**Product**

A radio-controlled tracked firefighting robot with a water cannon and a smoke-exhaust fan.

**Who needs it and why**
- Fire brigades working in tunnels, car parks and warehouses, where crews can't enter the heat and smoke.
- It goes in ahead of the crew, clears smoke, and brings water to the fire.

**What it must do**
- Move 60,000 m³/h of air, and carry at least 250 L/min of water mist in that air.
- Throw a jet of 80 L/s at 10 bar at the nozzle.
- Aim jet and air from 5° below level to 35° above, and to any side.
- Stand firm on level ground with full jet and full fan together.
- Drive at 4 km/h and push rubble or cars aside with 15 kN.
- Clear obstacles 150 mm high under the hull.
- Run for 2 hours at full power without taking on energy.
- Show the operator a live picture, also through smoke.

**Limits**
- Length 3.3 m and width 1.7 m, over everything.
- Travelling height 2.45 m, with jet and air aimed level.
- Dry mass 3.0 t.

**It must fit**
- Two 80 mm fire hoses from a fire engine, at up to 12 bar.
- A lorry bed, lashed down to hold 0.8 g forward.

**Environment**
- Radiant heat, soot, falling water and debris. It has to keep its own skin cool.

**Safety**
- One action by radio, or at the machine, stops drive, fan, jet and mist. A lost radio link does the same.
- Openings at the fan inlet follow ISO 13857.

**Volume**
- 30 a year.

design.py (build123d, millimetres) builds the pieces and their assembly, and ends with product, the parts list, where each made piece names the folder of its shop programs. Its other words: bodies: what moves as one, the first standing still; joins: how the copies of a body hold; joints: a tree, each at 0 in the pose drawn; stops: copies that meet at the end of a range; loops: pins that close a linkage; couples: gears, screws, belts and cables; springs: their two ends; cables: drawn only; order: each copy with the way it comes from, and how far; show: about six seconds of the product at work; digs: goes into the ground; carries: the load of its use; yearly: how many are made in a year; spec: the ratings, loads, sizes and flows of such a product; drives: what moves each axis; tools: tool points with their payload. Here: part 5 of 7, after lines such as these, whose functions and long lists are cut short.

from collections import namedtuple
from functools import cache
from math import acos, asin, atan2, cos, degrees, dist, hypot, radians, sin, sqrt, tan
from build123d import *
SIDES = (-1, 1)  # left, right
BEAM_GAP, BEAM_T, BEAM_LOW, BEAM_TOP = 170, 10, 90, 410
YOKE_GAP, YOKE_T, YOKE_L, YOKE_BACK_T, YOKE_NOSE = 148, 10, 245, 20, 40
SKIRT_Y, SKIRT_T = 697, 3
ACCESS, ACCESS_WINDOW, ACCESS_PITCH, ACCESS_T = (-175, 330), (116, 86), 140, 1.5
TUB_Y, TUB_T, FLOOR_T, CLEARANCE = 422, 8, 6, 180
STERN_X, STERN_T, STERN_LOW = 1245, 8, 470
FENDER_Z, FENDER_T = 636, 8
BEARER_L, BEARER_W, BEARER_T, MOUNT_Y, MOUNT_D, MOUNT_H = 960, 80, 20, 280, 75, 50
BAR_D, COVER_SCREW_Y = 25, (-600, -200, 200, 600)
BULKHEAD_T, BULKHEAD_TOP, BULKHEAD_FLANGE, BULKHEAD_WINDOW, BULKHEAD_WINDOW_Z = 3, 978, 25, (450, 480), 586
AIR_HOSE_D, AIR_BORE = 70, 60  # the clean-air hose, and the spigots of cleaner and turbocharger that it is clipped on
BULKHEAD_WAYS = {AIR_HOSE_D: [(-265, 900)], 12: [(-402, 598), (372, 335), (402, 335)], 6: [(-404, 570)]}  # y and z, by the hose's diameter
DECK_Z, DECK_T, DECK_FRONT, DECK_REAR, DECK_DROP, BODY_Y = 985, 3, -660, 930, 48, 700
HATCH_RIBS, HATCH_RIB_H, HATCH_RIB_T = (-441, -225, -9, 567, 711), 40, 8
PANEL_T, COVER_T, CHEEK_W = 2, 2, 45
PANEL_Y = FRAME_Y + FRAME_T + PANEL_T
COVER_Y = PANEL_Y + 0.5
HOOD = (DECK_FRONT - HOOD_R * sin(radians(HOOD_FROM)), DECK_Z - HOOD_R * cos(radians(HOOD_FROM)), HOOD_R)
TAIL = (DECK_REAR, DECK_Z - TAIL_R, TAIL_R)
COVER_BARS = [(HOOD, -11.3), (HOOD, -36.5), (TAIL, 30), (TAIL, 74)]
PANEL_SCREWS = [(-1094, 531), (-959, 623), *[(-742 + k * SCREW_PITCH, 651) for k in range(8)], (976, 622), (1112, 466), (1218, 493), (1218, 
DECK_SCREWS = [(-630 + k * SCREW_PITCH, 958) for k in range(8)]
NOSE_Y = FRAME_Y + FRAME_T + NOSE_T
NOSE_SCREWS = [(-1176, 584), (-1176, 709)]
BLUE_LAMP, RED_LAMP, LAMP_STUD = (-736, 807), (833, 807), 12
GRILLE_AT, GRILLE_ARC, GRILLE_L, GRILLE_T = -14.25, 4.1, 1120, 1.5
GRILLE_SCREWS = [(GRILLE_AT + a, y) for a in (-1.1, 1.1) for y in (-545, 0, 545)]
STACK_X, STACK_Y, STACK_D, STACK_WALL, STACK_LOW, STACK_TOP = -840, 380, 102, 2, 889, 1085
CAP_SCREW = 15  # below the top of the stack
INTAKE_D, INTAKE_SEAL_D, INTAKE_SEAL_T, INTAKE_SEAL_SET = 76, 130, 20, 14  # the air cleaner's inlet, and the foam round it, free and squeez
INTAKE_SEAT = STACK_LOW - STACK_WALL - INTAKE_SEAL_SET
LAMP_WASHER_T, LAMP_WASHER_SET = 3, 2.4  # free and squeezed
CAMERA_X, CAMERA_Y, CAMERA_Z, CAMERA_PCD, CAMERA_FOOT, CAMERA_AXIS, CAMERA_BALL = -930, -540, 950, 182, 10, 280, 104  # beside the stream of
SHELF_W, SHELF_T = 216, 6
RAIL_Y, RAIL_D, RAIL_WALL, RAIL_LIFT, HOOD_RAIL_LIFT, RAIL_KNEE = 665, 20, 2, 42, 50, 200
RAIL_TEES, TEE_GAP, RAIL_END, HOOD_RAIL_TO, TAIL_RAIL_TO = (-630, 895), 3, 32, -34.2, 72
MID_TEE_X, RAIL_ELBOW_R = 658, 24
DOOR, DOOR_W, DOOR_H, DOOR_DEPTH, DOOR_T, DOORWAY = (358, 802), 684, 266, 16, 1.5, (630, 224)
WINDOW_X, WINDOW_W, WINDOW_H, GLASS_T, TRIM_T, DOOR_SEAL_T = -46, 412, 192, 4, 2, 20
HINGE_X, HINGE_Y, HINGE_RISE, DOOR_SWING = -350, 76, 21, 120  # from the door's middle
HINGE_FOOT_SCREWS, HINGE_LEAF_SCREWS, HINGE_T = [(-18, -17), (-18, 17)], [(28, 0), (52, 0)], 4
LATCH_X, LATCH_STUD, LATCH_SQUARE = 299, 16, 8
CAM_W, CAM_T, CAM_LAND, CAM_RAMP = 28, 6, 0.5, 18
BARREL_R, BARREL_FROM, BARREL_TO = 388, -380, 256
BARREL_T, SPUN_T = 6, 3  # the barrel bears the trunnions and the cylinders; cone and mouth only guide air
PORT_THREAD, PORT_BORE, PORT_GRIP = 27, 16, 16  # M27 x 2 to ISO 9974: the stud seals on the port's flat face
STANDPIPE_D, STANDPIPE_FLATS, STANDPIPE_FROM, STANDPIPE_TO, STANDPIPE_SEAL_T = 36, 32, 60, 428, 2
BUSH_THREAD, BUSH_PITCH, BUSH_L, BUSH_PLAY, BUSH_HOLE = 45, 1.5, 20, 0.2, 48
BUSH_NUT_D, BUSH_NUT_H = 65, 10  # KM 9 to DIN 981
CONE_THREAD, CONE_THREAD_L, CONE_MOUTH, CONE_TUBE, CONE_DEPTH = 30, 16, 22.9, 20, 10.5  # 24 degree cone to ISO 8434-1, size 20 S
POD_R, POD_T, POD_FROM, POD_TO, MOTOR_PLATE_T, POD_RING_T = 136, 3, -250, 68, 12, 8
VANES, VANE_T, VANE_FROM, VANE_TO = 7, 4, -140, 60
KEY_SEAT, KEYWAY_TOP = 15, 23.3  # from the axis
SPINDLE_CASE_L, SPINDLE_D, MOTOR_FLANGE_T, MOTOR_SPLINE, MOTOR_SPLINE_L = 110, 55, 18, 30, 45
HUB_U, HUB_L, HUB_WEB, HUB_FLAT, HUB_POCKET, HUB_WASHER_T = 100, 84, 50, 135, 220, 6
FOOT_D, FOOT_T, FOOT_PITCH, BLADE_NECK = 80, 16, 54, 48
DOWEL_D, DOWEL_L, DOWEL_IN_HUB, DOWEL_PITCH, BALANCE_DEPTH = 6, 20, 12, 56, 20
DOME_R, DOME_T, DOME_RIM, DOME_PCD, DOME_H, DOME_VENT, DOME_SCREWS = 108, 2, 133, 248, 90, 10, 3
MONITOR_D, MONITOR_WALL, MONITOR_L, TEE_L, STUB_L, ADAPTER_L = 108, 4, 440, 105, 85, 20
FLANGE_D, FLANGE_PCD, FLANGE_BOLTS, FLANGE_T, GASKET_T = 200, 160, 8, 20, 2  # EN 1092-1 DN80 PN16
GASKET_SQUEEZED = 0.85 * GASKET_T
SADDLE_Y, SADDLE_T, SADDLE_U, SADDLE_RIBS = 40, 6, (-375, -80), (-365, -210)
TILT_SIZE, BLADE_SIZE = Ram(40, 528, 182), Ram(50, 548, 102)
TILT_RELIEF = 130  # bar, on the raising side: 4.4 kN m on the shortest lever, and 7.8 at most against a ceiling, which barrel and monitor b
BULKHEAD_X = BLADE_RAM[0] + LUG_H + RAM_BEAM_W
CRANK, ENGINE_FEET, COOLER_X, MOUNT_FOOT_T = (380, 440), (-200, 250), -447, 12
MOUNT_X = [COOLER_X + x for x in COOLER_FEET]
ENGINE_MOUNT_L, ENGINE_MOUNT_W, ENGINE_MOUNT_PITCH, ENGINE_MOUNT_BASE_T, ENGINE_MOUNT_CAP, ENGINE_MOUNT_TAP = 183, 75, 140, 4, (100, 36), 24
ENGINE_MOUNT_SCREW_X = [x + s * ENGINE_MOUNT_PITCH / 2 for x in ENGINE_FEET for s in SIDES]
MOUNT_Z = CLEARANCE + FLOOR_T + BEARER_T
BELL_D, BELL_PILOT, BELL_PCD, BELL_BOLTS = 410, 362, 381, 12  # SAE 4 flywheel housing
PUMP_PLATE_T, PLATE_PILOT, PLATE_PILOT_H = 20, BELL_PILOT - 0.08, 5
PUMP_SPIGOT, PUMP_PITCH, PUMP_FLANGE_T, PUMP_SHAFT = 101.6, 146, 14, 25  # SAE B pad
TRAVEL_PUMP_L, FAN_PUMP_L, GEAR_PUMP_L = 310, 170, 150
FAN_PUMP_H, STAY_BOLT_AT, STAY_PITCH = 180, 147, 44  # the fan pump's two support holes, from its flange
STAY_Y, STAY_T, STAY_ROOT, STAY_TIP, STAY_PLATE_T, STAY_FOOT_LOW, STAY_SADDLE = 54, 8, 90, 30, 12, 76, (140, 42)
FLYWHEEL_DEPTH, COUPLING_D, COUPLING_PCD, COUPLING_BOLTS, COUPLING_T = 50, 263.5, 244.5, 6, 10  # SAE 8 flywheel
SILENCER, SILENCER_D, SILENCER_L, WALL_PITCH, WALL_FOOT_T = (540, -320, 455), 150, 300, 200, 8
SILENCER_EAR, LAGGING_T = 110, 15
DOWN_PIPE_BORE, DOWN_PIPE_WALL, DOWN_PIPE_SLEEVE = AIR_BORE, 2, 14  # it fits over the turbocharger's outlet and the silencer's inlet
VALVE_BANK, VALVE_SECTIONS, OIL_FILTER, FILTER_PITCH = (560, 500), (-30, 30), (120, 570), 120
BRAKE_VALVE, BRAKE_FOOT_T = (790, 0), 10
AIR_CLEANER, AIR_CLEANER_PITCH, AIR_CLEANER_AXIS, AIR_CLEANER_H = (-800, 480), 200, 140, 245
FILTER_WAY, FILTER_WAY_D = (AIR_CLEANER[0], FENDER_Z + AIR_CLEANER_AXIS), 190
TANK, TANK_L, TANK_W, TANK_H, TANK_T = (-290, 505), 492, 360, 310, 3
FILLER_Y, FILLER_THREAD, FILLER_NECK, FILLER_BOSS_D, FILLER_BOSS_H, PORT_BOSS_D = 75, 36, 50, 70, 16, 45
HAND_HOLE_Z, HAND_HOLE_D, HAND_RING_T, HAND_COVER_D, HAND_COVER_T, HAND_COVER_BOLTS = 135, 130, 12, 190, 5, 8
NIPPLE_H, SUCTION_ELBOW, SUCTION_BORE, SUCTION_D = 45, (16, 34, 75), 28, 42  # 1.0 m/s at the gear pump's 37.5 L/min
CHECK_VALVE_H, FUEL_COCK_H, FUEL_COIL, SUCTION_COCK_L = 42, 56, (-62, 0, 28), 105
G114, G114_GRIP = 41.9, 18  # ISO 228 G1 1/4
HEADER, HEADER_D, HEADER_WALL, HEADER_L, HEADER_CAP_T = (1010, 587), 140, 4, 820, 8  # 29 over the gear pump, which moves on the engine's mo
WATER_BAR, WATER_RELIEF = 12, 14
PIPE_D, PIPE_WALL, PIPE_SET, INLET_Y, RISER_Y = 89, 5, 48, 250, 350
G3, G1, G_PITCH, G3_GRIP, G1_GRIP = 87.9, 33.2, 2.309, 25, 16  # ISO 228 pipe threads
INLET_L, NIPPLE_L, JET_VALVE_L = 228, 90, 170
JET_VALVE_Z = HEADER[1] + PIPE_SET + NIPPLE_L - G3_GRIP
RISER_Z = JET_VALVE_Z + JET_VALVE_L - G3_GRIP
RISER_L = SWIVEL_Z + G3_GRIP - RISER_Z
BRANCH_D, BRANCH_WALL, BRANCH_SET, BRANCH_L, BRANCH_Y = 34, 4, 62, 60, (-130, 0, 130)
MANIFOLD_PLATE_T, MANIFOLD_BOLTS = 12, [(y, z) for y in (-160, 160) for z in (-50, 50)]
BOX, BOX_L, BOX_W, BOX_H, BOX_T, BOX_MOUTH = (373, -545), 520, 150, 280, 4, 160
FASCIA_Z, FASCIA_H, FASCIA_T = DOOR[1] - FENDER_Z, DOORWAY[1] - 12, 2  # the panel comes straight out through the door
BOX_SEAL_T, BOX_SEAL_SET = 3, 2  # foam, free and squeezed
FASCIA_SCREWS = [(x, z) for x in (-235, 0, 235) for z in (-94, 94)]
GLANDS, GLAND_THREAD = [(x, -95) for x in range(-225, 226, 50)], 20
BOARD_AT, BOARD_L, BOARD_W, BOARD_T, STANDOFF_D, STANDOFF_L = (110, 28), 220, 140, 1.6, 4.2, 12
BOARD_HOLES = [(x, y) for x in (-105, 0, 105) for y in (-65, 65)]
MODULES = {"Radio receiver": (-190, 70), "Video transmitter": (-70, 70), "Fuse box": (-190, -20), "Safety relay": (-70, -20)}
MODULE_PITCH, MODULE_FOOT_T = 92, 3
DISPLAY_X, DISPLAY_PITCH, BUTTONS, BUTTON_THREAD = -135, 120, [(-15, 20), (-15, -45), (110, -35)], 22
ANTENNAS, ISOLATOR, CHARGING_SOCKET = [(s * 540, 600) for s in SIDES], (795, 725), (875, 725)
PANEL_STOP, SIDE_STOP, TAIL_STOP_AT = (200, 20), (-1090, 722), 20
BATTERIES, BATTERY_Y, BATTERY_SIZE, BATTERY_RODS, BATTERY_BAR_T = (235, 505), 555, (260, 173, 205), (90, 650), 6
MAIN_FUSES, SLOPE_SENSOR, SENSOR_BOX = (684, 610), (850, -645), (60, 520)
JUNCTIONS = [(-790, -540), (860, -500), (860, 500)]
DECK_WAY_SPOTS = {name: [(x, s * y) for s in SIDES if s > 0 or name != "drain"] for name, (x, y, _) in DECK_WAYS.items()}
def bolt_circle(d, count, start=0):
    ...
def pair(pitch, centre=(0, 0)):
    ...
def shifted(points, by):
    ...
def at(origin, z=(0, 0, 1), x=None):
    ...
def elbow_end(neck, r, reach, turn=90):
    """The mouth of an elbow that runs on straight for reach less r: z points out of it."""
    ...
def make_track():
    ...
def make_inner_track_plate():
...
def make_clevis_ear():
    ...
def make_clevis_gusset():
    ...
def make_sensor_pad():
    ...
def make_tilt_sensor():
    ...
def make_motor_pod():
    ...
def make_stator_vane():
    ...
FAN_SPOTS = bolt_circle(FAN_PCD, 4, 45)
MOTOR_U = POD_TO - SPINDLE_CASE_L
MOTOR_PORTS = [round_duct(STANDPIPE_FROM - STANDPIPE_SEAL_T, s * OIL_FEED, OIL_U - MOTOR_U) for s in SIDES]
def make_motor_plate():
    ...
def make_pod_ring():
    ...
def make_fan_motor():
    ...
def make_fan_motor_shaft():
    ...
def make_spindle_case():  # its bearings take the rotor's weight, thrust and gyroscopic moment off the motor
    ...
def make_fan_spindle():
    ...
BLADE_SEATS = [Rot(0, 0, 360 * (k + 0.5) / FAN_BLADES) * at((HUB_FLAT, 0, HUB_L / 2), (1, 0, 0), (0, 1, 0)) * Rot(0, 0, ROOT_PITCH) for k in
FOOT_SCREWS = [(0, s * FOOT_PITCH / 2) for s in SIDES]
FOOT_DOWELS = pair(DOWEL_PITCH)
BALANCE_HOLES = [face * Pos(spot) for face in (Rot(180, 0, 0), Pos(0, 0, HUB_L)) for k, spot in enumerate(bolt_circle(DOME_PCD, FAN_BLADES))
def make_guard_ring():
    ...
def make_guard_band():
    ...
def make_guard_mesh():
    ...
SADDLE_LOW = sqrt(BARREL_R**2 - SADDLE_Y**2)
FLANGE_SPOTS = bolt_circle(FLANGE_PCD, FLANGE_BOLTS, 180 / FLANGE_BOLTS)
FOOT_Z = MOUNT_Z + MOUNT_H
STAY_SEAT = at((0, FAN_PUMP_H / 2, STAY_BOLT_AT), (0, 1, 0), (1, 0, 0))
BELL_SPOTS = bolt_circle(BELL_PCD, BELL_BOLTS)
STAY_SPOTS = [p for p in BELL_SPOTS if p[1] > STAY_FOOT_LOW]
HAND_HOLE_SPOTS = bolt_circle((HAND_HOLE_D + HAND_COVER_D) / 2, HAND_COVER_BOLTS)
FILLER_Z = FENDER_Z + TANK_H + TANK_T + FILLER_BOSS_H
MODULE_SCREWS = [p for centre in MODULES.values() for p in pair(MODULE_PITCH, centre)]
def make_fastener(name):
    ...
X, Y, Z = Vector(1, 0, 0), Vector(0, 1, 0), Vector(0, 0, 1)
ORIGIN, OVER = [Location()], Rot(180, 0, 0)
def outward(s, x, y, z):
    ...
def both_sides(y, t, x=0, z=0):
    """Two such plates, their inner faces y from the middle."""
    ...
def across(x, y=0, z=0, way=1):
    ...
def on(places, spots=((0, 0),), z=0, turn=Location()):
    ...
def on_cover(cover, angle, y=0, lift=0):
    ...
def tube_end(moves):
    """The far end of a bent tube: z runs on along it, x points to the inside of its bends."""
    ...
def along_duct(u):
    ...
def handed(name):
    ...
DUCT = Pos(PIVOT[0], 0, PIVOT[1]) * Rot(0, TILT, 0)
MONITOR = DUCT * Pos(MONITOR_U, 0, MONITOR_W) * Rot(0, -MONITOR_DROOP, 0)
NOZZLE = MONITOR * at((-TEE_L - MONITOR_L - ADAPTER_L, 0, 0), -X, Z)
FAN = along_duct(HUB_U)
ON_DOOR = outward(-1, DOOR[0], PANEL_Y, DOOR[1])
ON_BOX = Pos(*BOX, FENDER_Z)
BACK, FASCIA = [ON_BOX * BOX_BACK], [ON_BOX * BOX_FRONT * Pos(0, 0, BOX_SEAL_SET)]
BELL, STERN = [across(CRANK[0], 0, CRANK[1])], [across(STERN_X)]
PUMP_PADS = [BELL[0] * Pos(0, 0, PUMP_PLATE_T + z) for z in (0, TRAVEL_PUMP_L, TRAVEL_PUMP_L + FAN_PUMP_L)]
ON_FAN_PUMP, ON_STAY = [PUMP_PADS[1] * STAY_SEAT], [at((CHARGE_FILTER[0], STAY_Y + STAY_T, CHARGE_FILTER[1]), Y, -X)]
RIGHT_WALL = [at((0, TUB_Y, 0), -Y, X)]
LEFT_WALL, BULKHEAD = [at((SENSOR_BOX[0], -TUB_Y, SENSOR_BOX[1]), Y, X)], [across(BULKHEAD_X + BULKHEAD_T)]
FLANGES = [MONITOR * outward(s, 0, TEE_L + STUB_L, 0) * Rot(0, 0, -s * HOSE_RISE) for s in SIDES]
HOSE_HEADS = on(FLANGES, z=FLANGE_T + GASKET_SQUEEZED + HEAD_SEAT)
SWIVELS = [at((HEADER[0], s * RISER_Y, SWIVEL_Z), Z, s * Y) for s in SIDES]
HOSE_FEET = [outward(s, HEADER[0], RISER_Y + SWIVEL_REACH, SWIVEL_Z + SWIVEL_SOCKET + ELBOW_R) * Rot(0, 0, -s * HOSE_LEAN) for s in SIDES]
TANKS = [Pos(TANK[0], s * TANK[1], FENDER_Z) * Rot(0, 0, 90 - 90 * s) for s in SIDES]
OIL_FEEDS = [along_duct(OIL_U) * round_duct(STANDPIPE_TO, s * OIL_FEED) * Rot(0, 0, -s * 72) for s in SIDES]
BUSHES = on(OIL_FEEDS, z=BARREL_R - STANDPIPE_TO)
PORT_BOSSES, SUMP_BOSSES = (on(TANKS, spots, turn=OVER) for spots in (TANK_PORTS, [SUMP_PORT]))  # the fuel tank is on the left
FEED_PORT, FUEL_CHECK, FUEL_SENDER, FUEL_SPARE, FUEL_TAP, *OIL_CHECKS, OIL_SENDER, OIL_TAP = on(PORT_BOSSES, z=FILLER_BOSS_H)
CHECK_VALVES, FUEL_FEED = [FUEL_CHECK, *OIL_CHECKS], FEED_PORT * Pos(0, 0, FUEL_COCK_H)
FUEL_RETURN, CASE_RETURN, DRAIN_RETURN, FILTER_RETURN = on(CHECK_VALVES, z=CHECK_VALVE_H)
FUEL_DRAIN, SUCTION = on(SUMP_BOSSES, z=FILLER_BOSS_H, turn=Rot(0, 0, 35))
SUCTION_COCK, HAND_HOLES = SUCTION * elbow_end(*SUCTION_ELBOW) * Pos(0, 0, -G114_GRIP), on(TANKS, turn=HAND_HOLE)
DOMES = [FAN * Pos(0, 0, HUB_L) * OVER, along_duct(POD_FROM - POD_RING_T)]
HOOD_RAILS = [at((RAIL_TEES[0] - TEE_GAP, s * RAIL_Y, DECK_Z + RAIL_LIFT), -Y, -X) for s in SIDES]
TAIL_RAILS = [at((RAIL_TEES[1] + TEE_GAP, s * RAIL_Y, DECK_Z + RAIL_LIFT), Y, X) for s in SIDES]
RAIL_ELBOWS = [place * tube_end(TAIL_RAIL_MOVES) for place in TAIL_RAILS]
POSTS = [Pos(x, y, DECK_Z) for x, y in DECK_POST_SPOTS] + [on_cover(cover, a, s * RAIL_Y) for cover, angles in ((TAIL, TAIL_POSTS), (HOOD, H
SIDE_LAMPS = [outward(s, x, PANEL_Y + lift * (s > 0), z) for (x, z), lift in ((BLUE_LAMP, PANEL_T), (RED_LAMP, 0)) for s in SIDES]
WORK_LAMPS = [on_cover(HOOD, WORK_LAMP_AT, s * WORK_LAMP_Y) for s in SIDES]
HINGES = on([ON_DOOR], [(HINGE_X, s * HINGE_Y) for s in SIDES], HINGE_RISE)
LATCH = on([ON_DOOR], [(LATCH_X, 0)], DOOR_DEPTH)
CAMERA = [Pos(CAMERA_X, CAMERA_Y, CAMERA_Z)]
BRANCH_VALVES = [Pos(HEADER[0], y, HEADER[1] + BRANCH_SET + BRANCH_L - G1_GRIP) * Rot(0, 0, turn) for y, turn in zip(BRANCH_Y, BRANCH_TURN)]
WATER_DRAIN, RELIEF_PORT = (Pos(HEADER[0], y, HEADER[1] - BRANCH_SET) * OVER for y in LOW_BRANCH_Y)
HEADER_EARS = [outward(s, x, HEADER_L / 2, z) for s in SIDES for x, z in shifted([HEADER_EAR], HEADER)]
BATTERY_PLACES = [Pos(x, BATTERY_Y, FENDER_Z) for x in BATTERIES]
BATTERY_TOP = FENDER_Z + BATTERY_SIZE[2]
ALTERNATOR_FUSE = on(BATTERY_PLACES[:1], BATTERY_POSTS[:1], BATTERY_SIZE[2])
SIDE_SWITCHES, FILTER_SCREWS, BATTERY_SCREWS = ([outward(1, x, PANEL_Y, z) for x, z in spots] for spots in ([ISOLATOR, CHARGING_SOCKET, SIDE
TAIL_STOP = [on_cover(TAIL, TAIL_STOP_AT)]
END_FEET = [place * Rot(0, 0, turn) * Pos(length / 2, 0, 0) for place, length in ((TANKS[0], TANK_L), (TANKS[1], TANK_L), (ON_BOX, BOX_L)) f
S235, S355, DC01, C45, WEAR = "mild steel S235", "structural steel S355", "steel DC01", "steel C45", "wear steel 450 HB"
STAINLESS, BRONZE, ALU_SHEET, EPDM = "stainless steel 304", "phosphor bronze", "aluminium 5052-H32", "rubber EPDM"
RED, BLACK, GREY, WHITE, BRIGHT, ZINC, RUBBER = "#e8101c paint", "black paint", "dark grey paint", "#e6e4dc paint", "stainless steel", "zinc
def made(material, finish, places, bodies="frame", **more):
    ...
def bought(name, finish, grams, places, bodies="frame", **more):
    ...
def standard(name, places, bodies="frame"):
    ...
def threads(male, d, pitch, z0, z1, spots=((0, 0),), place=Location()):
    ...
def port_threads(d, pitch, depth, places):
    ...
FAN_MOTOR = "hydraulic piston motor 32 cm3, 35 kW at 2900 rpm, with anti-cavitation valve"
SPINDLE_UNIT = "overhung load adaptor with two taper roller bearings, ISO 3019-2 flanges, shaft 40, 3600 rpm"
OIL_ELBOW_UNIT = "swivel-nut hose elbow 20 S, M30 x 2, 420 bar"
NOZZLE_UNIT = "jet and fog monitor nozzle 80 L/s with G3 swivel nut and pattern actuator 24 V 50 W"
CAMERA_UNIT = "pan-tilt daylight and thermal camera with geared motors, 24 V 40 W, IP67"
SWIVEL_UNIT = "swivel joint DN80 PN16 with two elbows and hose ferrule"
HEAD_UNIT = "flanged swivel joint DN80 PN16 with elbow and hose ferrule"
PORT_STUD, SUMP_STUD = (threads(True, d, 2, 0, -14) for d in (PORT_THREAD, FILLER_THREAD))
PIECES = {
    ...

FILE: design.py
    "Stator vane": made(S235, RED, [DUCT * Rot(90 + 360 * k / VANES, 0, 0) * Pos(VANE_FROM, POD_R, 0) for k in range(VANES)], "duct"),
    "Motor plate": made(S355, RED, [along_duct(POD_TO)], "duct"),
    "Pod ring": made(S355, RED, DOMES[1:], "duct"),
    "Spindle case": bought(SPINDLE_UNIT, GREY, 6000, [along_duct(POD_TO)], "duct", threads=threads(False, 10, 1.5, 0, -25, FAN_SPOTS) + threads(False, 10, 1.5, -SPINDLE_CASE_L, 25 - SPINDLE_CASE_L, FAN_SPOTS)),
    "Fan spindle": bought(SPINDLE_UNIT, "steel", 3000, [along_duct(POD_TO)], "fan", threads=threads(False, 12, 1.75, HUB_U - POD_TO + HUB_WEB - 2, HUB_U - POD_TO + HUB_WEB - 30)),
    "Fan motor": bought(FAN_MOTOR, GREY, 9000, [along_duct(MOTOR_U)], "duct", threads=port_threads(PORT_THREAD, 2, PORT_GRIP, MOTOR_PORTS)),
    "Fan motor shaft": bought(FAN_MOTOR, "steel", 700, [along_duct(MOTOR_U)], "fan"),
    "Fan motor screw": standard("ISO4762 M10x35 A2", on([along_duct(MOTOR_U)], FAN_SPOTS, -MOTOR_FLANGE_T, OVER) + on([along_duct(POD_TO)], FAN_SPOTS, MOTOR_PLATE_T), "duct"),
    "Standpipe": made(C45, ZINC, OIL_FEEDS, "duct"),
    "Standpipe bush": made(C45, ZINC, BUSHES, "duct"),
    "Bush nut": bought("slotted lock nut KM 9, M45 x 1.5", ZINC, 120, on(BUSHES, z=sqrt((BARREL_R - BARREL_T) ** 2 - (BUSH_NUT_D / 2) ** 2) - BARREL_R, turn=OVER), "duct", threads=threads(False, BUSH_THREAD, BUSH_PITCH, 0, BUSH_NUT_H)),
    "Bush screw": standard("ISO4026 M5x10", on(BUSHES, turn=BUSH_SCREW), "duct"),
    "Bonded seal": bought("bonded sealing washer M27, 400 bar", ZINC, 6, on(OIL_FEEDS, z=-STANDPIPE_L - STANDPIPE_SEAL_T), "duct"),
    "Oil elbow": bought(OIL_ELBOW_UNIT, BRIGHT, 300, OIL_FEEDS, "duct"),
    "Oil elbow nut": bought(OIL_ELBOW_UNIT, BRIGHT, 90, OIL_FEEDS, "duct", threads=threads(False, CONE_THREAD, 2, -11, 4)),
    "Fan key": bought("parallel key DIN 6885 A 12 x 8 x 36", "steel", 25, [FAN * at((KEY_SEAT, 0, HUB_WEB / 2), X, Z)], "fan"),
    "Fan hub": made("aluminium 6061-T6", "aluminium", [FAN], "fan"),
    "Fan blade": made("aluminium A356", "aluminium", [FAN * seat for seat in BLADE_SEATS], "fan"),
    "Blade dowel": standard("ISO2338 6x20", on([FAN * seat for seat in BLADE_SEATS], FOOT_DOWELS, -DOWEL_IN_HUB), "fan"),
    "Fan blade screw": standard("ISO4762 M10x35 A2", on([FAN * seat for seat in BLADE_SEATS], FOOT_SCREWS, FOOT_T), "fan"),
    "Balance screw": standard("ISO4026 M10x16", on([FAN * hole for hole in BALANCE_HOLES[::7]], z=-1.5), "fan"),
    "Fan dome": made(ALU_SHEET, "aluminium", DOMES, ["fan", "duct"]),
    "Dome screw": standard("ISO4762 M6x12 A2", on(DOMES, bolt_circle(DOME_PCD, DOME_SCREWS), -DOME_T, OVER), ["fan", "duct"]),
    # Monitor
    "Monitor saddle": made(S235, RED, [DUCT * place for place in both_sides(SADDLE_Y, SADDLE_T, 0, SADDLE_LOW)], "duct"),
    "Saddle rib": made(S235, RED, [DUCT * across(u - s * SADDLE_T / 2, way=s) for s in SIDES for u in SADDLE_RIBS], "duct"),
    "Monitor tube": made(STAINLESS, RED, [MONITOR * across(-TEE_L, way=-1)], "duct"),
    "Monitor tee": bought("butt-weld tee DN100, 108 x 4", RED, 2800, [MONITOR], "duct", material=STAINLESS),
    "Monitor stub": made(STAINLESS, RED, on(FLANGES, z=-STUB_L), "duct"),
    "Monitor flange": made(STAINLESS, BRIGHT, FLANGES, "duct"),
    "Flange gasket": made(EPDM, RUBBER, on(FLANGES, z=FLANGE_T), "duct"),
    "Swivel flange": bought(HEAD_UNIT, BRIGHT, 4200, on(FLANGES, z=FLANGE_T + GASKET_SQUEEZED), "duct", material=STAINLESS),
    "Hose head": bought(HEAD_UNIT, BRIGHT, 3400, HOSE_HEADS, handed("hose head"), material=STAINLESS),
    "Flange bolt": standard("ISO4017 M16x40 A2", on(FLANGES, FLANGE_SPOTS, 2 * FLANGE_T + GASKET_SQUEEZED), "duct"),
    "Nozzle adapter": made(STAINLESS, RED, on([NOZZLE], z=-ADAPTER_L), "duct"),
    "Nozzle body": bought(NOZZLE_UNIT, BLACK, 8900, [NOZZLE], "duct"),
    "Nozzle sleeve": bought(NOZZLE_UNIT, BLACK, 3000, [NOZZLE], "nozzle sleeve"),
    "Nozzle nut": bought(NOZZLE_UNIT, BLACK, 600, [NOZZLE], "duct", threads=threads(False, G3, G_PITCH, 2, 29)),
    # Water
    "Header": made(STAINLESS, BRIGHT, [Pos(HEADER[0], 0, HEADER[1])]),
    "Header cap": made(STAINLESS, BRIGHT, both_sides(HEADER_L / 2, HEADER_CAP_T, *HEADER)),
    "Inlet pipe": made(STAINLESS, BRIGHT, [across(HEADER[0] + PIPE_SET, s * INLET_Y, HEADER[1]) for s in SIDES]),
    "Valve nipple": made(STAINLESS, BRIGHT, [Pos(HEADER[0], s * RISER_Y, HEADER[1] + PIPE_SET) for s in SIDES]),
    "Branch nipple": made(STAINLESS, BRIGHT, [Pos(HEADER[0], y, HEADER[1] + BRANCH_SET) for y in BRANCH_Y] + [WATER_DRAIN, RELIEF_PORT]),
    "Manifold plate": made(STAINLESS, BRIGHT, [across(STERN_X - MANIFOLD_PLATE_T, 0, HEADER[1])]),
    "Manifold bolt": standard("ISO4017 M12x20", on(STERN, shifted(MANIFOLD_BOLTS, (0, HEADER[1])), STERN_T)),
    "Header shims": bought("pack of stainless shim washers 17 x 30", BRIGHT, 15, on(HEADER_EARS, z=HEADER_CAP_T)),
    "Header bolt": standard("ISO4017 M16x45", on(HEADER_EARS, z=TUB_Y + TUB_T - HEADER_L / 2)),
    "Header nut": standard("ISO10511 M16", on(HEADER_EARS, turn=OVER)),
    "Inlet coupling": bought("fire hose coupling DN80 with check valve and strainer, G3", "aluminium", 1300, [across(HEADER[0] + PIPE_SET + INLET_L - G3_GRIP, s * INLET_Y, HEADER[1]) for s in SIDES], threads=threads(False, G3, G_PITCH, 0, G3_GRIP)),
    "Jet valve": bought("motorised ball valve G3 PN16 with spring return, 24 V 18 W", BRIGHT, 11000, [at((HEADER[0], s * RISER_Y, JET_VALVE_Z), Z, X) for s in SIDES], threads=threads(False, G3, G_PITCH, 0, G3_GRIP) + threads(False, G3, G_PITCH, JET_VALVE_L, JET_VALVE_L - G3_GRIP)),
    "Branch valve": bought("angle solenoid valve G1 PN16, 24 V 10 W", BRIGHT, 1500, BRANCH_VALVES, threads=threads(False, G1, G_PITCH, 0, G1_GRIP)),
    "Drain valve": bought("automatic drain valve G1, which pressure shuts", "brass", 350, on([WATER_DRAIN], z=BRANCH_L - G1_GRIP), threads=threads(False, G1, G_PITCH, 0, G1_GRIP)),
    "Relief valve": bought(f"spring-loaded water relief valve G1 with free outlet, set to {WATER_RELIEF} bar", "brass", 520, on([RELIEF_PORT], z=BRANCH_L - G1_GRIP), threads=threads(False, G1, G_PITCH, 0, G1_GRIP)),
    "Riser": made(STAINLESS, BRIGHT, [Pos(HEADER[0], s * RISER_Y, RISER_Z) for s in SIDES], threads=threads(True, G3, G_PITCH, 0, G3_GRIP) + threads(True, G3, G_PITCH, RISER_L, RISER_L - G3_GRIP)),
    "Swivel elbow": bought(SWIVEL_UNIT, BRIGHT, 3200, SWIVELS, threads=threads(False, G3, G_PITCH, 0, G3_GRIP)),
    "Hose foot": bought(SWIVEL_UNIT, BRIGHT, 4000, HOSE_FEET, handed("hose foot")),
    # Power pack
    "Rubber mount": bought("anti-vibration mount 75 x 50, M12", RUBBER, 450, [Pos(x, s * MOUNT_Y, MOUNT_Z) for x in MOUNT_X for s in SIDES], threads=threads(True, 12, 1.75, 0, -16) + threads(False, 12, 1.75, MOUNT_H, MOUNT_H - 17)),
    "Mount bolt": standard("ISO4017 M12x25", [Pos(x, s * MOUNT_Y, FOOT_Z + MOUNT_FOOT_T) for x in MOUNT_X for s in SIDES]),
    "Engine mount": bought(f"captive anti-vibration mount {ENGINE_MOUNT_L} x {ENGINE_MOUNT_W} x {MOUNT_H}, M16, for 300 kg, 700 N/mm upright and 1750 lengthwise", ZINC, 900, [Pos(x, s * MOUNT_Y, MOUNT_Z) for x in ENGINE_FEET for s in SIDES],
                           threads=threads(False, 16, 2, MOUNT_H, MOUNT_H - ENGINE_MOUNT_TAP)),
    "Engine mount screw": standard("ISO4017 M12x20 with thread lock", [Pos(x, s * MOUNT_Y, MOUNT_Z + ENGINE_MOUNT_BASE_T) for x in ENGINE_MOUNT_SCREW_X for s in SIDES]),
    "Engine foot bolt": standard("ISO4017 M16x30 with thread lock", [Pos(x, s * MOUNT_Y, FOOT_Z + MOUNT_FOOT_T) for x in ENGINE_FEET for s in SIDES]),
    "Engine": bought("four-cylinder turbo diesel engine 3.3 L, 62 kW at 2500 rpm, with lagged manifold and turbocharger, 24 V starter, alternator and senders", GREY, 285000, [Pos(CRANK[0], 0, CRANK[1])],
                     threads=threads(False, 10, 1.5, 0, -24, bolt_circle(BELL_PCD, BELL_BOLTS), across(0)) + threads(False, 10, 1.5, 0, -20, bolt_circle(COUPLING_PCD, COUPLING_BOLTS), across(-FLYWHEEL_DEPTH))),
    "Cooler": bought("radiator and oil cooler with 1 bar bypass valve and fan shroud", "aluminium", 28000, [Pos(COOLER_X, 0, FOOT_Z)]),
    "Cooler seal": bought("self-adhesive EPDM foam strip 25 x 25, joined to a frame", RUBBER, 190, on(BULKHEAD, [(0, BULKHEAD_WINDOW_Z)]), material="foam"),
    "Tank seal": bought("self-adhesive EPDM foam strip 25 x 30", RUBBER, 35, [Pos(BULKHEAD_X, s * TANK[1], FENDER_Z + TANK_H + TANK_T) for s in SIDES], material="foam"),
    "Air grommet": bought(f"rubber grommet for a {AIR_HOSE_D} mm hose", RUBBER, 19, on(BULKHEAD, BULKHEAD_WAYS[AIR_HOSE_D]), material=EPDM),
    "Hose grommet": bought("rubber grommet for a 12 mm hose", RUBBER, 3, on(BULKHEAD, BULKHEAD_WAYS[12]), material="rubber NBR"),
    "Stop lead grommet": bought("rubber grommet for a 6 mm cable", RUBBER, 3, on(BULKHEAD, BULKHEAD_WAYS[6]), material=EPDM),
    "Flywheel coupling": bought("elastomer flywheel coupling 400 N m", "black plastic", 4500, on(BELL, z=-FLYWHEEL_DEPTH)),
    "Coupling screw": standard("ISO4762 M10x25", on(BELL, bolt_circle(COUPLING_PCD, COUPLING_BOLTS), COUPLING_T - FLYWHEEL_DEPTH)),
    "Pump plate": made(S355, GREY, on(BELL, z=PUMP_PLATE_T, turn=OVER)),
    "Bell screw": standard("ISO4762 M10x40", on(BELL, [p for p in BELL_SPOTS if p not in STAY_SPOTS], PUMP_PLATE_T)),
    "Travel pump": bought("tandem variable piston pump 2 x 21 cm3 with 24 V servo controls", BLACK, 42000, PUMP_PADS[:1], threads=threads(False, 12, 1.75, TRAVEL_PUMP_L, TRAVEL_PUMP_L - 20, pair(PUMP_PITCH))),
    "Fan pump": bought("variable piston pump 40 cm3 with 24 V servo control", BLACK, 27000, PUMP_PADS[1:2], threads=threads(False, 12, 1.75, FAN_PUMP_L, FAN_PUMP_L - 20, pair(PUMP_PITCH)) + threads(False, 12, 1.75, 0, -20, pair(STAY_PITCH), STAY_SEAT)),
    "Gear pump": bought("tandem hydraulic gear pump 4 + 11 cm3 with one inlet", "aluminium", 6500, PUMP_PADS[2:]),
    "Pump screw": standard("ISO4762 M12x30", on(PUMP_PADS, pair(PUMP_PITCH), PUMP_FLANGE_T)),
    "Stay foot": made(S355, GREY, PUMP_PADS[:1]),
    "Pump stay": made(S355, GREY, both_sides(STAY_Y, STAY_T)),
    "Stay saddle": made(S355, GREY, ON_FAN_PUMP),
    "Stay screw": standard("ISO4762 M10x50", on(PUMP_PADS[:1], STAY_SPOTS, STAY_PLATE_T)),
    "Saddle screw": standard("ISO4762 M12x30", on(ON_FAN_PUMP, pair(STAY_PITCH), STAY_PLATE_T)),
    "Charge filter": bought("hydraulic pressure filter 10 um with bypass valve, 40 L/min, 40 bar", WHITE, 1600, ON_STAY),
    "Charge filter bolt": standard("ISO4017 M8x16", on(ON_STAY, pair(FILTER_PITCH), WALL_FOOT_T)),
    "Silencer": bought(f"spark-arresting exhaust silencer 150 x 300 with {DOWN_PIPE_BORE} mm inlet", GREY, 6000, [Pos(SILENCER)], material=S235),
    "Tail pipe": made(S235, BLACK, [EXHAUST]),
    "Silencer jacket": bought("laced glass-fibre insulating jacket 15 thick with foil facing, 650 C", "aluminium", 900, [Pos(SILENCER)], material="fabric"),
    "Pipe lagging": bought("glass-fibre exhaust tape, wound 15 thick, with foil facing, 650 C", "aluminium", 600, [EXHAUST], material="fabric"),
    "Valve bank": bought(f"two-section proportional hydraulic valve bank with 210 bar relief, {TILT_RELIEF} bar port relief on the raising side of the tilt, and load-holding valves, 24 V", BLACK, 11200, on(RIGHT_WALL, [VALVE_BANK])),
    "Brake valve": bought("3/2 brake release solenoid valve in a block with drain gallery, 24 V 19 W", ZINC, 1900, on(ORIGIN, [BRAKE_VALVE], CLEARANCE + FLOOR_T)),
    "Oil filter": bought("hydraulic return filter 10 um", WHITE, 1800, on(RIGHT_WALL, [OIL_FILTER])),
    "Wall bolt": standard("ISO4017 M8x16", [at((x, WALL_FOOT_T - TUB_Y, z), Y, X) for x, z in pair(WALL_PITCH, (SILENCER[0], SILENCER[2] + SILENCER_EAR))] + on(RIGHT_WALL, pair(WALL_PITCH, VALVE_BANK) + pair(FILTER_PITCH, OIL_FILTER), WALL_FOOT_T)
                          + on(ORIGIN, pair(FILTER_PITCH, BRAKE_VALVE), CLEARANCE + FLOOR_T + BRAKE_FOOT_T)),
    "Air cleaner": bought(f"two-stage engine air cleaner with flanged {INTAKE_D} mm inlet and {AIR_BORE} mm outlet", "black plastic", 2800, [Pos(*AIR_CLEANER, FENDER_Z)]),
    "Intake seal": made("foam", RUBBER, [Pos(STACK_X, STACK_Y, INTAKE_SEAT)]),
    "Tank trough": made(S235, GREY, TANKS),
    "Tank end": made(S235, GREY, [tank * across(end * (TANK_L / 2 - TANK_T), way=end) for tank in TANKS for end in (1, -1)]),
    "Tank lid": made(S235, GREY, on(TANKS, z=TANK_H)),
    "Filler boss": made(S235, GREY, on(ORIGIN, FILLERS, FILLER_Z - FILLER_BOSS_H) + SUMP_BOSSES),
    "Filler cap": bought("breather filler cap M36 x 2", "chrome", 450, on(ORIGIN, FILLERS, FILLER_Z), threads=SUMP_STUD),
    "Port boss": made(S235, GREY, PORT_BOSSES),
    "Cleanout ring": made(S235, GREY, HAND_HOLES),
    "Cleanout gasket": made("rubber NBR", RUBBER, on(HAND_HOLES, z=HAND_RING_T)),
    "Cleanout cover": made(S235, GREY, on(HAND_HOLES, z=HAND_RING_T + GASKET_SQUEEZED)),
    "Cleanout bolt": standard("ISO4017 M8x16", on(HAND_HOLES, HAND_HOLE_SPOTS, HAND_RING_T + GASKET_SQUEEZED + HAND_COVER_T)),
    "Check valve": bought("stud check valve M27 x 2, 60 L/min, opens at 0.2 bar", ZINC, 230, CHECK_VALVES, threads=PORT_STUD + threads(False, PORT_THREAD, 2, CHECK_VALVE_H, CHECK_VALVE_H - PORT_GRIP)),
    "Fuel cock": bought("normally closed diesel shut-off solenoid valve M27 x 2, 24 V 8 W", "brass", 480, [FEED_PORT], threads=PORT_STUD + threads(False, PORT_THREAD, 2, FUEL_COCK_H, FUEL_COCK_H - PORT_GRIP)),
    "Drain cock": bought("drain cock M27 x 2 with hose tail and cap", "brass", 280, [FUEL_TAP, OIL_TAP], threads=PORT_STUD),
    "Fuel nipple": bought("stud nipple M27 x 2 for a DN8 hose", ZINC, 120, [FUEL_FEED, FUEL_RETURN], threads=PORT_STUD),
    "Return nipple": bought("stud nipple M27 x 2 for a DN12 hose", ZINC, 130, [DRAIN_RETURN, FILTER_RETURN], threads=PORT_STUD),
    "Case nipple": bought("stud nipple M27 x 2 for a DN19 hose", ZINC, 150, [CASE_RETURN], threads=PORT_STUD),
    "Suction elbow": bought("adjustable suction elbow M36 x 2 to G1 1/4 with strainer", ZINC, 650, [SUCTION], threads=SUMP_STUD + threads(True, G114, G_PITCH, 0, -G114_GRIP, place=elbow_end(*SUCTION_ELBOW))),
    "Suction cock": bought("ball cock G1 1/4 with a lever that locks open, for a DN32 hose", "brass", 850, [SUCTION_COCK], threads=threads(False, G114, G_PITCH, 0, G114_GRIP)),
    "Tank sender": bought("hydrostatic level and temperature sender M27 x 2, 5 V", BRIGHT, 180, [FUEL_SENDER, OIL_SENDER], threads=PORT_STUD),
    "Port plug": bought("sealing plug M27 x 2", ZINC, 140, [FUEL_SPARE], threads=PORT_STUD),
    "Drain plug": bought("sealing plug M36 x 2", ZINC, 240, [FUEL_DRAIN], threads=SUMP_STUD),
    "End foot": made(S355, GREY, END_FEET),
    "Foot bolt": standard("ISO4017 M8x16", on(ORIGIN, TANK_BOLTS + end_feet(BOX, BOX_L) + pair(AIR_CLEANER_PITCH, AIR_CLEANER), FENDER_Z + WALL_FOOT_T)),
    # Electrics
    "Control box": made(S235, GREY, [ON_BOX]),
    "Control box end": made(S235, GREY, [ON_BOX * across(x) for x in (BOX_L / 2 - BOX_T, -BOX_L / 2)]),
    "Board standoff": standard("STANDOFF M3x12", on(BACK, shifted(BOARD_HOLES, BOARD_AT), -BOX_T)),
    "Driver board": made("FR4", "green", on(BACK, [BOARD_AT], STANDOFF_L - BOX_T)),
    "Board screw": standard("ISO7380 M3x6", on(BACK, shifted(BOARD_HOLES, BOARD_AT), STANDOFF_L - BOX_T + BOARD_T)),
    "Radio receiver": bought("radio remote control receiver with CAN and two stop contacts in series, 24 V 3 W", "yellow plastic", 300, on(BACK, [MODULES["Radio receiver"]])),
    "Video transmitter": bought("video transmitter 24 V 12 W", "aluminium", 280, on(BACK, [MODULES["Video transmitter"]])),
    "Fuse box": bought("blade fuse box, six ways, 24 V 30 A", "black plastic", 150, on(BACK, [MODULES["Fuse box"]])),
    "Safety relay": bought("two-pole emergency stop relay 24 V 40 A", "black plastic", 220, on(BACK, [MODULES["Safety relay"]])),
    "Junction box": bought("potted junction box with twelve keyed M12 sockets, 24 V", "black plastic", 200, on(ORIGIN, JUNCTIONS, FENDER_Z) + LEFT_WALL),
    "Main fuse box": bought("sealed main fuse box 24 V with bolt-down fuses of 250 and 40 A", "black plastic", 260, on(ORIGIN, [MAIN_FUSES], FENDER_Z, Rot(0, 0, 90))),
    "Module screw": standard("ISO7380 M4x8", on(BACK, MODULE_SCREWS, MODULE_FOOT_T) + on(ORIGIN, JUNCTION_SCREWS, FENDER_Z + MODULE_FOOT_T) + on(LEFT_WALL, pair(MODULE_PITCH), MODULE_FOOT_T)),

    "Cable gland": bought("cable gland M20 x 1.5", "black plastic", 15, on(BACK, GLANDS, -BOX_T, OVER), threads=threads(True, GLAND_THREAD, 1.5, 0, -14)),
    "Gland nut": standard("ISO4035 M20x1.5", on(BACK, GLANDS)),
    "Box seal": made("foam", RUBBER, on(FASCIA, z=-BOX_SEAL_T)),
    "Instrument panel": made(DC01, GREY, FASCIA),
    "Instrument screw": standard("ISO7380 M4x8", on(FASCIA, FASCIA_SCREWS, FASCIA_T) + on(FASCIA, pair(DISPLAY_PITCH, (DISPLAY_X, 0)), turn=OVER)),
    "Display": bought("CAN engine display 24 V 6 W", "black plastic", 600, on(FASCIA, [(DISPLAY_X, 0)], FASCIA_T), threads=threads(False, 4, 0.7, 0, 10, pair(DISPLAY_PITCH))),
    "Push button": bought("push button 22 mm, 24 V 3 A", "green plastic", 35, on(FASCIA, BUTTONS, FASCIA_T), threads=threads(True, BUTTON_THREAD, 1, 0, -20)),
    "Stop button": bought("emergency stop button 22 mm, 24 V 3 A", "red plastic", 60, on(FASCIA, [PANEL_STOP], FASCIA_T) + SIDE_SWITCHES[2:] + TAIL_STOP, threads=threads(True, BUTTON_THREAD, 1, 0, -20)),
    "Antenna": bought("dual-band puck antenna", "black plastic", 140, on(STERN, ANTENNAS, STERN_T), threads=threads(True, BUTTON_THREAD, 1, 0, -20)),
    "Isolator": bought("battery isolator switch 24 V 250 A", "black plastic", 160, SIDE_SWITCHES[:1], threads=threads(True, BUTTON_THREAD, 1, 0, -20)),
    "Charging socket": bought("charging socket with cap and fuse, 24 V 16 A", "black plastic", 50, SIDE_SWITCHES[1:2], threads=threads(True, BUTTON_THREAD, 1, 0, -20)),
    "Button nut": bought("panel nut M22 x 1", ZINC, 10, on(FASCIA, [*BUTTONS, PANEL_STOP], turn=OVER) + on(STERN, ANTENNAS, turn=OVER) + on(SIDE_SWITCHES, z=-PANEL_T, turn=OVER) + on(TAIL_STOP, z=-COVER_T - 0.41, turn=OVER),
                         threads=threads(False, BUTTON_THREAD, 1, 0, 5)),
    "Battery": bought("lead-acid starter battery 12 V 80 Ah", "black plastic", 20000, BATTERY_PLACES),
    "Alternator fuse": bought("battery post clamp with terminal fuse 80 A, 58 V", "red plastic", 140, ALTERNATOR_FUSE),
    "Battery frame": made(S235, BLACK, [Pos(sum(BATTERIES) / 2, BATTERY_Y, FENDER_Z)]),
    "Battery bar": made(S235, BLACK, [Pos(sum(BATTERY_RODS) / 2, BATTERY_Y, BATTERY_TOP)]),
    "Battery rod": standard("ROD M8x230", [Pos(x, BATTERY_Y, FENDER_Z - FENDER_T) * OVER for x in BATTERY_RODS]),
    "Battery nut": standard("ISO10511 M8", [Pos(x, BATTERY_Y, BATTERY_TOP + BATTERY_BAR_T) for x in BATTERY_RODS]),
    # Body
    "Left side panel": made(DC01, RED, both_sides(PANEL_Y - PANEL_T, PANEL_T)[:1]),
    "Right side panel": made(DC01, RED, both_sides(PANEL_Y - PANEL_T, PANEL_T)[1:]),
    "Panel screw": standard("ISO7380 M6x8 A2", [outward(s, x, PANEL_Y, z) for s in SIDES for x, z in PANEL_SCREWS]),
    "Battery cover": made(DC01, RED, both_sides(PANEL_Y, PANEL_T, *DOOR)[1:]),
    "Battery cover screw": standard("ISO7380 M6x10 A2", on(BATTERY_SCREWS, z=PANEL_T)),
    "Filter cover": made(DC01, RED, both_sides(PANEL_Y, PANEL_T, *FILTER_WAY)[1:]),
    "Clinch nut": standard("CLINCH M5", [outward(s, x, SKIRT_Y, z) * OVER for s in SIDES for x, z in pair(ACCESS_PITCH, ACCESS)] + on(FILTER_SCREWS, z=-PANEL_T, turn=OVER)),
    "Filter cover screw": standard("ISO7380 M5x10 A2", on(FILTER_SCREWS, z=PANEL_T)),
    "Blue lamp": bought("blue LED warning lamp 24 V 5 W", "#1428c8 plastic", 160, SIDE_LAMPS[:2], threads=threads(True, LAMP_STUD, 1.75, 0, -14)),
    "Red lamp": bought("red LED warning lamp 24 V 5 W", "#e01820 plastic", 160, SIDE_LAMPS[2:], threads=threads(True, LAMP_STUD, 1.75, 0, -14)),
    "Work lamp": bought("LED work lamp 24 V 18 W, IP67", BLACK, 600, WORK_LAMPS, threads=threads(True, LAMP_STUD, 1.75, 0, -14)),
    "Lamp washer": bought("sealing washer 12 x 24 x 3, EPDM", RUBBER, 1, on(WORK_LAMPS, z=-COVER_T, turn=OVER), material="rubber EPDM"),
    "Lamp nut": standard("ISO4035 M12", on(SIDE_LAMPS, z=-PANEL_T, turn=OVER) + on(WORK_LAMPS, z=-COVER_T - LAMP_WASHER_SET, turn=OVER)),
    "Nose plate": made(S235, BLACK, ORIGIN),
    "Nose screw": standard("ISO7380 M6x10 A2", [outward(s, x, NOSE_Y, z) for s in SIDES for x, z in NOSE_SCREWS]),
    "Left deck sheet": made(ALU_SHEET, "aluminium", ORIGIN),
    "Right deck sheet": made(ALU_SHEET, "aluminium", ORIGIN),
    "Front hatch": made(ALU_SHEET, "aluminium", ORIGIN),
    "Deck strip": made(ALU_SHEET, "aluminium", ORIGIN),
    "Rear hatch": made(ALU_SHEET, "aluminium", ORIGIN),
    "Hatch rib": made(ALU_SHEET, "aluminium", [across(x - HATCH_RIB_T / 2, 0, DECK_Z - DECK_T) for x in HATCH_RIBS]),
    "Hatch screw": standard("ISO7380 M6x12 A2", on(ORIGIN, HATCH_SCREWS, DECK_Z)),
    "Deck screw": standard("ISO7380 M6x12 A2", [outward(s, x, BODY_Y, z) for s in SIDES for x, z in DECK_SCREWS]),
    "Mist grommet": bought("rubber grommet for a 44 mm hose", RUBBER, 12, on(ORIGIN, DECK_WAY_SPOTS["mist"], DECK_Z), material=EPDM),
    "Oil grommet": bought("rubber grommet for a 30 mm hose", RUBBER, 8, on(ORIGIN, DECK_WAY_SPOTS["oil"], DECK_Z), material="rubber NBR"),
    "Lead grommet": bought("rubber grommet for a 6 mm cable", RUBBER, 3, on(ORIGIN, DECK_WAY_SPOTS["lead"], DECK_Z), material=EPDM),
    "Drain grommet": bought("rubber grommet for a 10 mm hose", RUBBER, 3, on(ORIGIN, DECK_WAY_SPOTS["drain"], DECK_Z), material="rubber NBR"),
    "Hood": made(DC01, RED, [Pos(HOOD[0], 0, HOOD[1])]),
    "Hood cheek": made(DC01, RED, both_sides(COVER_Y, COVER_T, *HOOD[:2])),
    "Hood grille": made(DC01, BLACK, [Pos(HOOD[0], 0, HOOD[1])]),
    "Tapping screw": standard("TAPPING 4.2x9.5 A2", [on_cover(HOOD, a, y, GRILLE_T) for a, y in GRILLE_SCREWS] + [Pos(0, STACK_Y, 0) * outward(s, STACK_X, STACK_D / 2 + 3, STACK_TOP - CAP_SCREW) for s in SIDES]),
    "Intake stack": made(STAINLESS, BRIGHT, [Pos(STACK_X, STACK_Y, STACK_LOW)]),
    "Stack foot": made(STAINLESS, BRIGHT, [Pos(STACK_X, STACK_Y, STACK_LOW - STACK_WALL)]),
    "Rain cap": bought("air intake rain cap 102 mm", "black plastic", 380, [Pos(STACK_X, STACK_Y, STACK_TOP)]),
    "Camera shelf": made(S235, RED, CAMERA),
    "Shelf cheek": made(DC01, RED, [Pos(0, CAMERA_Y, 0) * place for place in both_sides(SHELF_W / 2 - COVER_T, COVER_T, CAMERA_X, CAMERA_Z)]),
    "Camera base": bought(CAMERA_UNIT, WHITE, 2200, CAMERA),
    "Camera yoke": bought(CAMERA_UNIT, WHITE, 3000, CAMERA, "camera yoke"),
    "Camera head": bought(CAMERA_UNIT, WHITE, 2600, on(CAMERA, z=CAMERA_AXIS), "camera head"),
    "Camera screw": standard("ISO4762 M6x16 A2", on(CAMERA, bolt_circle(CAMERA_PCD, 4, 45), CAMERA_FOOT)),
    "Tail": made(DC01, RED, [Pos(TAIL[0], 0, TAIL[1])]),
    "Tail cheek": made(DC01, RED, both_sides(COVER_Y, COVER_T, *TAIL[:2])),
    "Cover screw": standard("ISO7380 M6x16 A2", [on_cover(cover, angle, y) for cover, angle in COVER_BARS for y in COVER_SCREW_Y]),
    "Deck rail": made(STAINLESS, BRIGHT, [at((RAIL_TEES[0] + TEE_GAP, s * RAIL_Y, DECK_Z + RAIL_LIFT), X, s * Y) for s in SIDES]),
    "Tail rail": made(STAINLESS, BRIGHT, TAIL_RAILS),
    "Hood rail": made(STAINLESS, BRIGHT, HOOD_RAILS),
    "Rail post": made(STAINLESS, BRIGHT, POSTS[:12]),
    "Hood post": made(STAINLESS, BRIGHT, POSTS[12:]),
    "Post screw": standard("ISO4762 M6x12 A2", on(POSTS[:6], z=-DECK_T, turn=OVER) + on(POSTS[6:], z=-COVER_T - 0.02, turn=OVER)),
    "Spray tee": bought("compression tee 20 mm with spray nozzle", BRIGHT, 120, [at((x, s * RAIL_Y, DECK_Z + RAIL_LIFT), X, s * Y) for s in SIDES for x in (RAIL_TEES[0], MID_TEE_X, RAIL_TEES[1])], material=STAINLESS),
    "Spray cap": bought("compression cap 20 mm with spray nozzle", BRIGHT, 70, [place * tube_end(HOOD_RAIL_MOVES) for place in HOOD_RAILS], material=STAINLESS),
    "Rail elbow": bought("compression elbow 20 mm with hose tail", BRIGHT, 140, RAIL_ELBOWS, material=STAINLESS),
    "Door": made(DC01, RED, [ON_DOOR], "door"),
    "Door seal": made("foam", RUBBER, on([ON_DOOR], z=DOOR_DEPTH - DOOR_T - DOOR_SEAL_T), "door"),
    "Window glass": bought("tinted toughened glass 436 x 216 x 4", "#20302c clear", 940, on([ON_DOOR], [(WINDOW_X, 0)], DOOR_DEPTH - DOOR_T - GLASS_T), "door", material="glass"),
    "Window trim": made(EPDM, RUBBER, on([ON_DOOR], [(WINDOW_X, 0)], DOOR_DEPTH), "door"),
    "Hinge foot": bought("strap hinge 110 mm with a stop at 120 degrees", "chrome", 110, HINGES),
    "Hinge leaf": bought("strap hinge 110 mm with a stop at 120 degrees", "chrome", 70, HINGES, "door"),
    "Hinge screw": standard("ISO7380 M5x12 A2", on(HINGES, HINGE_FOOT_SCREWS, HINGE_T - HINGE_RISE) + on(HINGES, HINGE_LEAF_SCREWS, DOOR_DEPTH + HINGE_T - HINGE_RISE), ["frame", "door"]),
    "Hinge nut": standard("ISO10511 M5x0.8 A2", on(HINGES, HINGE_LEAF_SCREWS, DOOR_DEPTH - DOOR_T - HINGE_RISE, OVER), "door"),
    "Latch housing": bought("quarter-turn door latch with handle", "chrome", 25, LATCH, "door", threads=threads(True, LATCH_STUD, 1.5, 0, -14)),
    "Latch handle": bought("quarter-turn door latch with handle", "chrome", 160, LATCH, "latch", threads=threads(False, 5, 0.8, 0.2 - LATCH_REACH - CAM_T, 10 - LATCH_REACH)),
    "Latch nut": standard("ISO4035 M16x1.5", on(LATCH, z=-DOOR_T, turn=OVER), "door"),
    "Latch cam": made(S355, ZINC, on(LATCH, z=-LATCH_REACH - CAM_T), "latch"),
    "Latch screw": standard("ISO7380 M5x12 A2", on(LATCH, z=-LATCH_REACH - CAM_T, turn=OVER), "latch"),
}


def copies(name, piece):
    return [place * piece for place in PIECES[name].places]


if __name__ == "__main__":
    assembly = Compound(children=[
        *copies("Tub floor", make_tub_floor()),  # Tub floor
        *copies("Left tub side", make_left_tub_side()),  # Left tub side
        *copies("Right tub side", make_right_tub_side()),  # Right tub side
        *copies("Bow plate", make_bow_plate()),  # Bow plate
        *copies("Nose floor", make_nose_floor()),  # Nose floor
        *copies("Stern plate", make_stern_plate()),  # Stern plate
        *copies("Cross tube", make_cross_tube()),  # Cross tube
        *copies("Ram beam", make_ram_beam()),  # Ram beam
        *copies("Bulkhead", make_bulkhead()),  # Bulkhead
        *copies("Motor collar", make_motor_collar()),  # Motor collar
        *copies("Engine bearer", make_engine_bearer()),  # Engine bearer
        *copies("Left fender", make_left_fender()),  # Left fender
        *copies("Right fender", make_right_fender()),  # Right fender
        *copies("Sponson rib", make_sponson_rib()),  # Sponson rib
        *copies("Side frame", make_side_frame()),  # Side frame
        *copies("Cover bar", make_cover_bar()),  # Cover bar
        *copies("Tow eye", make_tow_eye()),  # Tow eye
        *copies("Top frame", make_top_frame()),  # Top frame
        *copies("Stringer", make_stringer()),  # Stringer
        *copies("Top frame screw", make_fastener("ISO10642 M8x20")),  # Top frame screw
        *copies("Inner track plate", make_inner_track_plate()),  # Inner track plate
        *copies("Outer track plate", make_outer_track_plate()),  # Outer track plate
        *copies("Beam cover", make_beam_cover()),  # Beam cover
        *copies("Spring abutment", make_spring_abutment()),  # Spring abutment
        *copies("Skirt standoff", make_skirt_standoff()),  # Skirt standoff
        *copies("Eye block", make_eye_block()),  # Eye block
        *copies("Lashing eye", make_lashing_eye()),  # Lashing eye
        *copies("Track roller", make_track_roller()),  # Track roller
        *copies("Roller shaft", make_wheel_shaft(BEAM_GAP)),  # Roller shaft
        *copies("Carrier roller", make_carrier_roller()),  # Carrier roller
        *copies("Carrier shaft", make_carrier_shaft()),  # Carrier shaft
        *copies("Idler", make_idler()),  # Idler
        *copies("Idler shaft", make_wheel_shaft(YOKE_GAP)),  # Idler shaft
        *copies("End washer", make_end_washer()),  # End washer
        *copies("End bolt", make_fastener("ISO4017 M12x30")),  # End bolt
        *copies("Yoke arm", make_yoke_arm()),  # Yoke arm
        *copies("Slide block", make_slide_block()),  # Slide block
        *copies("Slide bolt", make_fastener("ISO4017 M8x20")),  # Slide bolt
        *copies("Idler bolt", make_fastener("ISO4017 M12x35")),  # Idler bolt
        *copies("Yoke back", make_yoke_back()),  # Yoke back
        *copies("Spring guide", make_spring_guide()),  # Spring guide
        *copies("Recoil spring", make_recoil_spring()),  # Recoil spring
        *copies("Tension rod", make_fastener("ROD M20x280")),  # Tension rod
        *copies("Tension nut", make_fastener("ISO10511 M20")),  # Tension nut
        *copies("Track adjuster", make_track_adjuster()),  # Track adjuster
        *copies("Adjuster plunger", make_adjuster_plunger()),  # Adjuster plunger
        *copies("Plunger bolt", make_fastener("ISO4017 M12x35")),  # Plunger bolt
        *copies("Travel motor", make_travel_motor()),  # Travel motor
        *copies("Travel hub", make_travel_hub()),  # Travel hub
        *copies("Travel motor screw", make_fastener("ISO4762 M12x25")),  # Travel motor screw
        *copies("Sprocket", make_sprocket()),  # Sprocket
        *copies("Sprocket screw", make_fastener("ISO4762 M10x40")),  # Sprocket screw
        *copies("Track", make_track()),  # Track
        *copies("Skirt", make_skirt()),  # Skirt
        *copies("Skirt bolt", make_fastener("ISO4017 M10x20")),  # Skirt bolt
        *copies("Access plate", make_access_plate()),  # Access plate
        *copies("Access screw", make_fastener("ISO7380 M5x10 A2")),  # Access screw
        *copies("Blade plate", make_blade_plate()),  # Blade plate
        *copies("Blade rib", make_blade_rib()),  # Blade rib
        *copies("Blade gusset", make_blade_gusset()),  # Blade gusset
        *copies("Blade beam", make_blade_beam()),  # Blade beam
        *copies("Blade lug", make_blade_lug()),  # Blade lug
        *copies("Blade arm", make_blade_arm()),  # Blade arm
        *copies("Arm bush", make_arm_bush()),  # Arm bush
        *copies("Wear edge", make_wear_edge()),  # Wear edge
        *copies("Edge bolt", make_fastener("ISO4017 M12x35")),  # Edge bolt
        *copies("Edge nut", make_fastener("ISO10511 M12")),  # Edge nut
        *copies("Lug", make_lug()),  # Lug
        *copies("Clevis pin", make_clevis_pin()),  # Clevis pin
        *copies("Pin nut", make_fastener("ISO10511 M20")),  # Pin nut
        *copies("Tilt cylinder", make_cylinder_barrel(TILT_SIZE)),  # Tilt cylinder
        *copies("Tilt rod", make_cylinder_rod(TILT_SIZE)),  # Tilt rod
        *copies("Blade cylinder", make_cylinder_barrel(BLADE_SIZE)),  # Blade cylinder
        *copies("Blade rod", make_cylinder_rod(BLADE_SIZE)),  # Blade rod
        *copies("Burst valve", make_burst_valve()),  # Burst valve
        *copies("Cylinder tee", make_ram_fitting(tee=True)),  # Cylinder tee
        *copies("Cylinder elbow", make_ram_fitting(tee=False)),  # Cylinder elbow
        *copies("Cylinder foot", make_cylinder_foot()),  # Cylinder foot
        *copies("Upright", make_upright()),  # Upright
        *copies("Left upright spine", make_left_upright_spine()),  # Left upright spine
        *copies("Right upright spine", make_right_upright_spine()),  # Right upright spine
        *copies("Upright foot", make_upright_foot()),  # Upright foot
        *copies("Upright bolt", make_fastener("ISO4017 M12x30")),  # Upright bolt
        *copies("Deck bolt", make_fastener("ISO4017 M12x25")),  # Deck bolt
        *copies("Pivot pin", make_pivot_pin()),  # Pivot pin
        *copies("Keeper plate", make_keeper_plate()),  # Keeper plate
        *copies("Keeper bolt", make_fastener("ISO4017 M10x25")),  # Keeper bolt
        *copies("Counterbalance valve", make_counterbalance_valve()),  # Counterbalance valve
        *copies("Valve screw", make_fastener("ISO4762 M8x65 A2")),  # Valve screw
        *copies("Pipe clamp", make_pipe_clamp()),  # Pipe clamp
        *copies("Clamp screw", make_fastener("ISO4762 M6x50 A2")),  # Clamp screw
        *copies("Barrel", make_barrel()),  # Barrel
        *copies("Barrel cone", make_barrel_cone()),  # Barrel cone
        *copies("Cone flange", make_cone_flange()),  # Cone flange
        *copies("Bell mouth", make_bell_mouth()),  # Bell mouth
        *copies("Trunnion boss", make_trunnion_boss()),  # Trunnion boss
        *copies("Trunnion cheek", make_trunnion_cheek()),  # Trunnion cheek
        *copies("Trunnion cap", make_trunnion_cap()),  # Trunnion cap
        *copies("Trunnion race", make_trunnion_race()),  # Trunnion race
        *copies("Trunnion ball", make_trunnion_ball()),  # Trunnion ball
        *copies("Trunnion shims", make_trunnion_shims()),  # Trunnion shims
        *copies("Clevis shelf", make_clevis_shelf()),  # Clevis shelf
        *copies("Clevis ear", make_clevis_ear()),  # Clevis ear
        *copies("Clevis gusset", make_clevis_gusset()),  # Clevis gusset
        *copies("Sensor pad", make_sensor_pad()),  # Sensor pad
        *copies("Tilt sensor", make_tilt_sensor()),  # Tilt sensor
        *copies("Sensor screw", make_fastener("ISO7380 M5x10 A2")),  # Sensor screw
        *copies("Drain union", make_drain_union()),  # Drain union
        *copies("Outlet sleeve", make_outlet_sleeve()),  # Outlet sleeve
        *copies("Sleeve ring", make_sleeve_ring()),  # Sleeve ring
        *copies("Outlet bead", make_outlet_bead()),  # Outlet bead
        *copies("Outlet lip", make_outlet_lip()),  # Outlet lip
        *copies("Sleeve screw", make_fastener("ISO7380 M6x12 A2")),  # Sleeve screw
        *copies("Ring stop screw", make_fastener("TAPPING 4.2x9.5 A2")),  # Ring stop screw
        *copies("Mist ring", make_mist_ring()),  # Mist ring
        *copies("Mist fairing", make_mist_fairing()),  # Mist fairing
        *copies("Mist nipple", make_mist_nipple()),  # Mist nipple
        *copies("Feed collar", make_feed_collar()),  # Feed collar
        *copies("Mist elbow", make_mist_elbow()),  # Mist elbow
        *copies("Nozzle boss", make_nozzle_boss()),  # Nozzle boss
        *copies("Mist nozzle", make_mist_nozzle()),  # Mist nozzle
        *copies("Guard ring", make_guard_ring()),  # Guard ring
        *copies("Guard band", make_guard_band()),  # Guard band
        *copies("Guard mesh", make_guard_mesh()),  # Guard mesh
        *copies("Guard screw", make_fastener("ISO7380 M6x16 A2")),  # Guard screw
        *copies("Guard nut", make_fastener("ISO10511 M6x1 A2")),  # Guard nut
        *copies("Motor pod", make_motor_pod()),  # Motor pod
        *copies("Stator vane", make_stator_vane()),  # Stator vane
        *copies("Motor plate", make_motor_plate()),  # Motor plate
        *copies("Pod ring", make_pod_ring()),  # Pod ring
        *copies("Spindle case", make_spindle_case()),  # Spindle case
        *copies("Fan spindle", make_fan_spindle()),  # Fan spindle
        *copies("Fan motor", make_fan_motor()),  # Fan motor
        *copies("Fan motor shaft", make_fan_motor_shaft()),  # Fan motor shaft
        *copies("Fan motor screw", make_fastener("ISO4762 M10x35 A2")),  # Fan motor screw
        *copies("Standpipe", make_standpipe()),  # Standpipe
        *copies("Standpipe bush", make_standpipe_bush()),  # Standpipe bush
        *copies("Bush nut", make_bush_nut()),  # Bush nut
        *copies("Bush screw", make_fastener("ISO4026 M5x10")),  # Bush screw
        *copies("Bonded seal", make_bonded_seal()),  # Bonded seal
        *copies("Oil elbow", make_oil_elbow()),  # Oil elbow
        *copies("Oil elbow nut", make_oil_elbow_nut()),  # Oil elbow nut
